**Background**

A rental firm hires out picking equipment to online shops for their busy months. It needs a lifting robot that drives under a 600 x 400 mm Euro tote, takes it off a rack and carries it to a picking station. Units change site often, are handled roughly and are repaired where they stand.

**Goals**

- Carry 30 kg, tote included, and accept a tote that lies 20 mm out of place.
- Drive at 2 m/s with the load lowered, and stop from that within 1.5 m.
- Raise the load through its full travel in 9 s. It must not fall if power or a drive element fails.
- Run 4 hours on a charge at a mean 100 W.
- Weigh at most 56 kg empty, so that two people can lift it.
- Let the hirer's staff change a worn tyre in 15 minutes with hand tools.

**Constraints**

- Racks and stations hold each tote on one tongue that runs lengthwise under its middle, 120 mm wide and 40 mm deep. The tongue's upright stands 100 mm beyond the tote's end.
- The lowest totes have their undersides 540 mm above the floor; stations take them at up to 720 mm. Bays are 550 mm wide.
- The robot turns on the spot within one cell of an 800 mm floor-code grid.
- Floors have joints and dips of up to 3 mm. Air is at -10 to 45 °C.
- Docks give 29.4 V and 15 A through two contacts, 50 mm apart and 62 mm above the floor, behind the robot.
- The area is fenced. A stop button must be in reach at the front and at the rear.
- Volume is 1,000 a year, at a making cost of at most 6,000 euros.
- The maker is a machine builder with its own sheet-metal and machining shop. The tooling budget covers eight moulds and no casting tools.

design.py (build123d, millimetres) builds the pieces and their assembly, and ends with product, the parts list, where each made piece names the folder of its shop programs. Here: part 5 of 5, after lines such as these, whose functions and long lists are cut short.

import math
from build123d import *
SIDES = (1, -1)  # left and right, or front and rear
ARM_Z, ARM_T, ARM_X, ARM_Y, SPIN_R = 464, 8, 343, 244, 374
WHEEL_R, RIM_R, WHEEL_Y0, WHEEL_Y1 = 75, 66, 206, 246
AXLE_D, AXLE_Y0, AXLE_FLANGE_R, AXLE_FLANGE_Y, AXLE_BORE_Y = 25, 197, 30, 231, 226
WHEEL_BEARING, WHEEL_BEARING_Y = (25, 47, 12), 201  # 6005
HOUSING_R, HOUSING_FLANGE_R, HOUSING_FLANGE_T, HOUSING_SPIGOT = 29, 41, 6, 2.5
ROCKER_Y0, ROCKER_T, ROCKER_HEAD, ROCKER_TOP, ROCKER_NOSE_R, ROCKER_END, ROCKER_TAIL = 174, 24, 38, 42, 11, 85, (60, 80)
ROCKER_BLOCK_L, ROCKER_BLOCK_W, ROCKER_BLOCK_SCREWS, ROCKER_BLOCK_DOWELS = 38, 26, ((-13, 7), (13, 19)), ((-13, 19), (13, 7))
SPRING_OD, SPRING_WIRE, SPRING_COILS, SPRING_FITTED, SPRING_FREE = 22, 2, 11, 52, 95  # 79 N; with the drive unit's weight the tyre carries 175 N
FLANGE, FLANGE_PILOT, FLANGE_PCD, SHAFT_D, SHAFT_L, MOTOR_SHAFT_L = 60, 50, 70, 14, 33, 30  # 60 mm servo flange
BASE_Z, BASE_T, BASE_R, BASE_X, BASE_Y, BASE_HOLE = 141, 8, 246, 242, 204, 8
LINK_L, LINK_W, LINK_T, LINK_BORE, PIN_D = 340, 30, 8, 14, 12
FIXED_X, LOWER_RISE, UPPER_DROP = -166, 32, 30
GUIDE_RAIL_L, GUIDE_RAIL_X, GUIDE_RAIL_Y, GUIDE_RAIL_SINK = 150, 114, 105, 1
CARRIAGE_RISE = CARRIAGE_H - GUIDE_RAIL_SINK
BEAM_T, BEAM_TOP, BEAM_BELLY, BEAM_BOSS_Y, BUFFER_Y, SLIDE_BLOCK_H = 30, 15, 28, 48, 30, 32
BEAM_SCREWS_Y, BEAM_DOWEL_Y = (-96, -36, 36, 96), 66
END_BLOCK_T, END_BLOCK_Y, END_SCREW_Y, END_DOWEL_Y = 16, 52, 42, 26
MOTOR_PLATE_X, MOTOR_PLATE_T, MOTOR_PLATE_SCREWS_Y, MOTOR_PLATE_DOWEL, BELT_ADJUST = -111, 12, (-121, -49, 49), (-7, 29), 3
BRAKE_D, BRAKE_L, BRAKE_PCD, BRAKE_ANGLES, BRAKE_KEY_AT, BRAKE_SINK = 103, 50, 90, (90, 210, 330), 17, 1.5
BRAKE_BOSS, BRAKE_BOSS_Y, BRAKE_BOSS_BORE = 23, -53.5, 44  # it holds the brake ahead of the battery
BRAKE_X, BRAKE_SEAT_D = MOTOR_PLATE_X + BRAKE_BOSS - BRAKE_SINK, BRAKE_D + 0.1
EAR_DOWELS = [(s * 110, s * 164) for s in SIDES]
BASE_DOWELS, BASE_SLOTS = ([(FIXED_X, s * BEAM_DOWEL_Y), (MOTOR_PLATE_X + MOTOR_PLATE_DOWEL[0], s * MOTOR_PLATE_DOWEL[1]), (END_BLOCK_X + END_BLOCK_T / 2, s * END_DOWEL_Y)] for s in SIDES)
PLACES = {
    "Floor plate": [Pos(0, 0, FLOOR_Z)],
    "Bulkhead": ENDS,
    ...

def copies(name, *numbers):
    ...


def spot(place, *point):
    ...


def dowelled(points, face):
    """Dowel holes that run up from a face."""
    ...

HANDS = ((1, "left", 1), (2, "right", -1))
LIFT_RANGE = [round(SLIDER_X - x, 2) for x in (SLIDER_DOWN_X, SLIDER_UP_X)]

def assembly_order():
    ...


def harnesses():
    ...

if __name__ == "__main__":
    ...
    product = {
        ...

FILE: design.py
        "springs": [{"copy": f"Rocker spring-{n}", "from": [f"{hand} rocker", spot(PLACES["Rocker spring"][n - 1], 0, 0, 0)],
                     "to": ["chassis", spot(PLACES["Rocker spring"][n - 1], 0, 0, SPRING_FITTED)]} for n, hand, _ in HANDS],
        "slings": [["Bellows-1", "chassis", "tray"]],
        # Rails: battery 25.2 V, with a 30 A fuse in the pack and one on the board. Drive rail through relays K1 and K2, a 10 A fuse for each drive
        #   (8 A at its rated output, losses included; the phases carry 10 A, and 25 A at the peak, at low speed).
        #   Logic 24 V from a 2.5 A converter that battery or dock feeds, 3.5 A fuse: 1.0 A, or 1.6 A while the release button holds the wheel brakes open;
        #   from it 5 V 0.2 A, 3.3 V 0.1 A and, fused at 0.5 A, the sensors.
        #   Brake rail 24 V 1.75 A from a 2.5 A converter of its own, 3.5 A fuse, through both safety relays: the three brakes, and the coils of K1 and K2.
        #   Charge contacts 29.4 V 15 A, through a 20 A fuse and relay K3. Above 31.8 V a chopper feeds the brake resistor with 460 W, 10 A fuse.
        #   The controller watches the chopper, and opens K1 and K2 if it sticks; so does the resistor's thermostat, which lies in the stop circuit.
        # Wheel motors with their brakes and encoders: servo drives 1 and 2, by the motors' own leads.
        # Lift motor, encoder and screw brake: servo drive 3. Drives, battery and computer hang on the controller's CAN.
        # A stop button, a bumper or the release button drops both safety relays until reset is pressed: the drives lose STO, the brakes close, K1 and K2 open.
        #   The scanner's stop field makes the controller brake with the motors and then choose the standstill field, in which it may lower and back away;
        #   a field that stays occupied for 1.4 s drops the relays too.
        #   Once the robot stands, the controller passes the held release button on to the wheel brakes, and the robot can be pushed.
        # Bumpers, buttons, limit switches, tote sensor, scanner and light bar: controller board; front bumper, rear stop and release by way of the power board.
        # Camera and aerial: computer.
        "harnesses": harnesses(),
        "order": assembly_order(),
        "show": [{"move": {"lift": LIFT_RANGE[0]}, "seconds": 0.6}, {"move": {"roll": 400}, "light": True, "seconds": 1.3}, {"move": {"lift": LIFT_RANGE[1]}, "seconds": 2},
                 {"move": {"lift": 0}, "seconds": 1.6}, {"move": {"roll": 0}, "seconds": 1.2}],
        "tolerances": {
            "Bearing housing": {"general": "ISO 2768-mK", "datums": [[HOUSING_FLANGE_R - 3, 0, ROCKER_Y0 + ROCKER_T]],
                                "features": [{"at": [0, 0, WHEEL_BEARING_Y + WHEEL_BEARING[2]], "size": "H7", "position": 0.03, "ra": 0.8}]},
            "Axle": {"general": "ISO 2768-mK", "datums": [[0, SHAFT_D / 2, AXLE_Y0 + 10]],
                     "features": [{"at": [0, AXLE_D / 2, WHEEL_BEARING_Y + 18], "size": "js6", "position": 0.02, "ra": 0.8}, {"at": [0, SHAFT_D / 2, AXLE_Y0 + 10], "size": "H7"}]},
            "Rocker block": {"general": "ISO 2768-mK", "datums": [[0, ROCKER_BLOCK_W / 2, 0]], "features": dowelled(ROCKER_BLOCK_DOWELS, 0)},
            "Lift base": {"general": "ISO 2768-mK", "datums": [[0, 0, BASE_T]],
                          "features": [*dowelled(BASE_DOWELS + EAR_DOWELS, 0), *[{"at": [GUIDE_RAIL_X, s * GUIDE_RAIL_Y, BASE_T - GUIDE_RAIL_SINK], "place": 0.03} for s in SIDES]]},
            "Rear beam": {"general": "ISO 2768-mK", "datums": [[0, 0, -LOWER_RISE]],
                          "features": [{"at": [-BEAM_T / 4, 0, 0], "size": "H7", "position": 0.05, "ra": 0.8}, *dowelled([(0, s * BEAM_DOWEL_Y) for s in SIDES], -LOWER_RISE)]},
            "End block": {"general": "ISO 2768-mK", "datums": [[END_BLOCK_T / 2, 0, -LOWER_RISE]],
                          "features": [{"at": [END_BLOCK_T / 2, 0, 0], "size": "H7", "position": 0.05, "ra": 0.8},
                                       *dowelled([(END_BLOCK_T / 2, s * END_DOWEL_Y) for s in SIDES], -LOWER_RISE)]},
            "Motor plate": {"general": "ISO 2768-mK", "datums": [[-MOTOR_PLATE_T / 2, 0, -LOWER_RISE]],
                            "features": [{"at": [BRAKE_BOSS - BRAKE_SINK / 2, 0, BRAKE_SEAT_D / 2], "size": "H9", "position": 0.1},
                                         *dowelled([(MOTOR_PLATE_DOWEL[0], s * MOTOR_PLATE_DOWEL[1]) for s in SIDES], -LOWER_RISE)]},
            "Crossbar": {"general": "ISO 2768-mK", "datums": [[0, GUIDE_RAIL_Y, CARRIAGE_RISE - LOWER_RISE]], "features": [{"at": [0, 0, 0], "position": 0.1}]},
            "Scissor link": {"general": "ISO 2768-mK", "features": [{"at": [x, 0, LINK_T / 2], "size": "H7"} for x in (-LINK_L / 2, 0, LINK_L / 2)]},
        },
        "carries": [{"on": copies("Tote guide"), "newtons": 300}],
        "spec": {"grams": 56000, "size": [2 * ARM_X, 2 * WHEEL_Y1, None], "volts": 25.2, "watts": 100, "run_hours": 4, "celsius": [-10, 45]},
    }
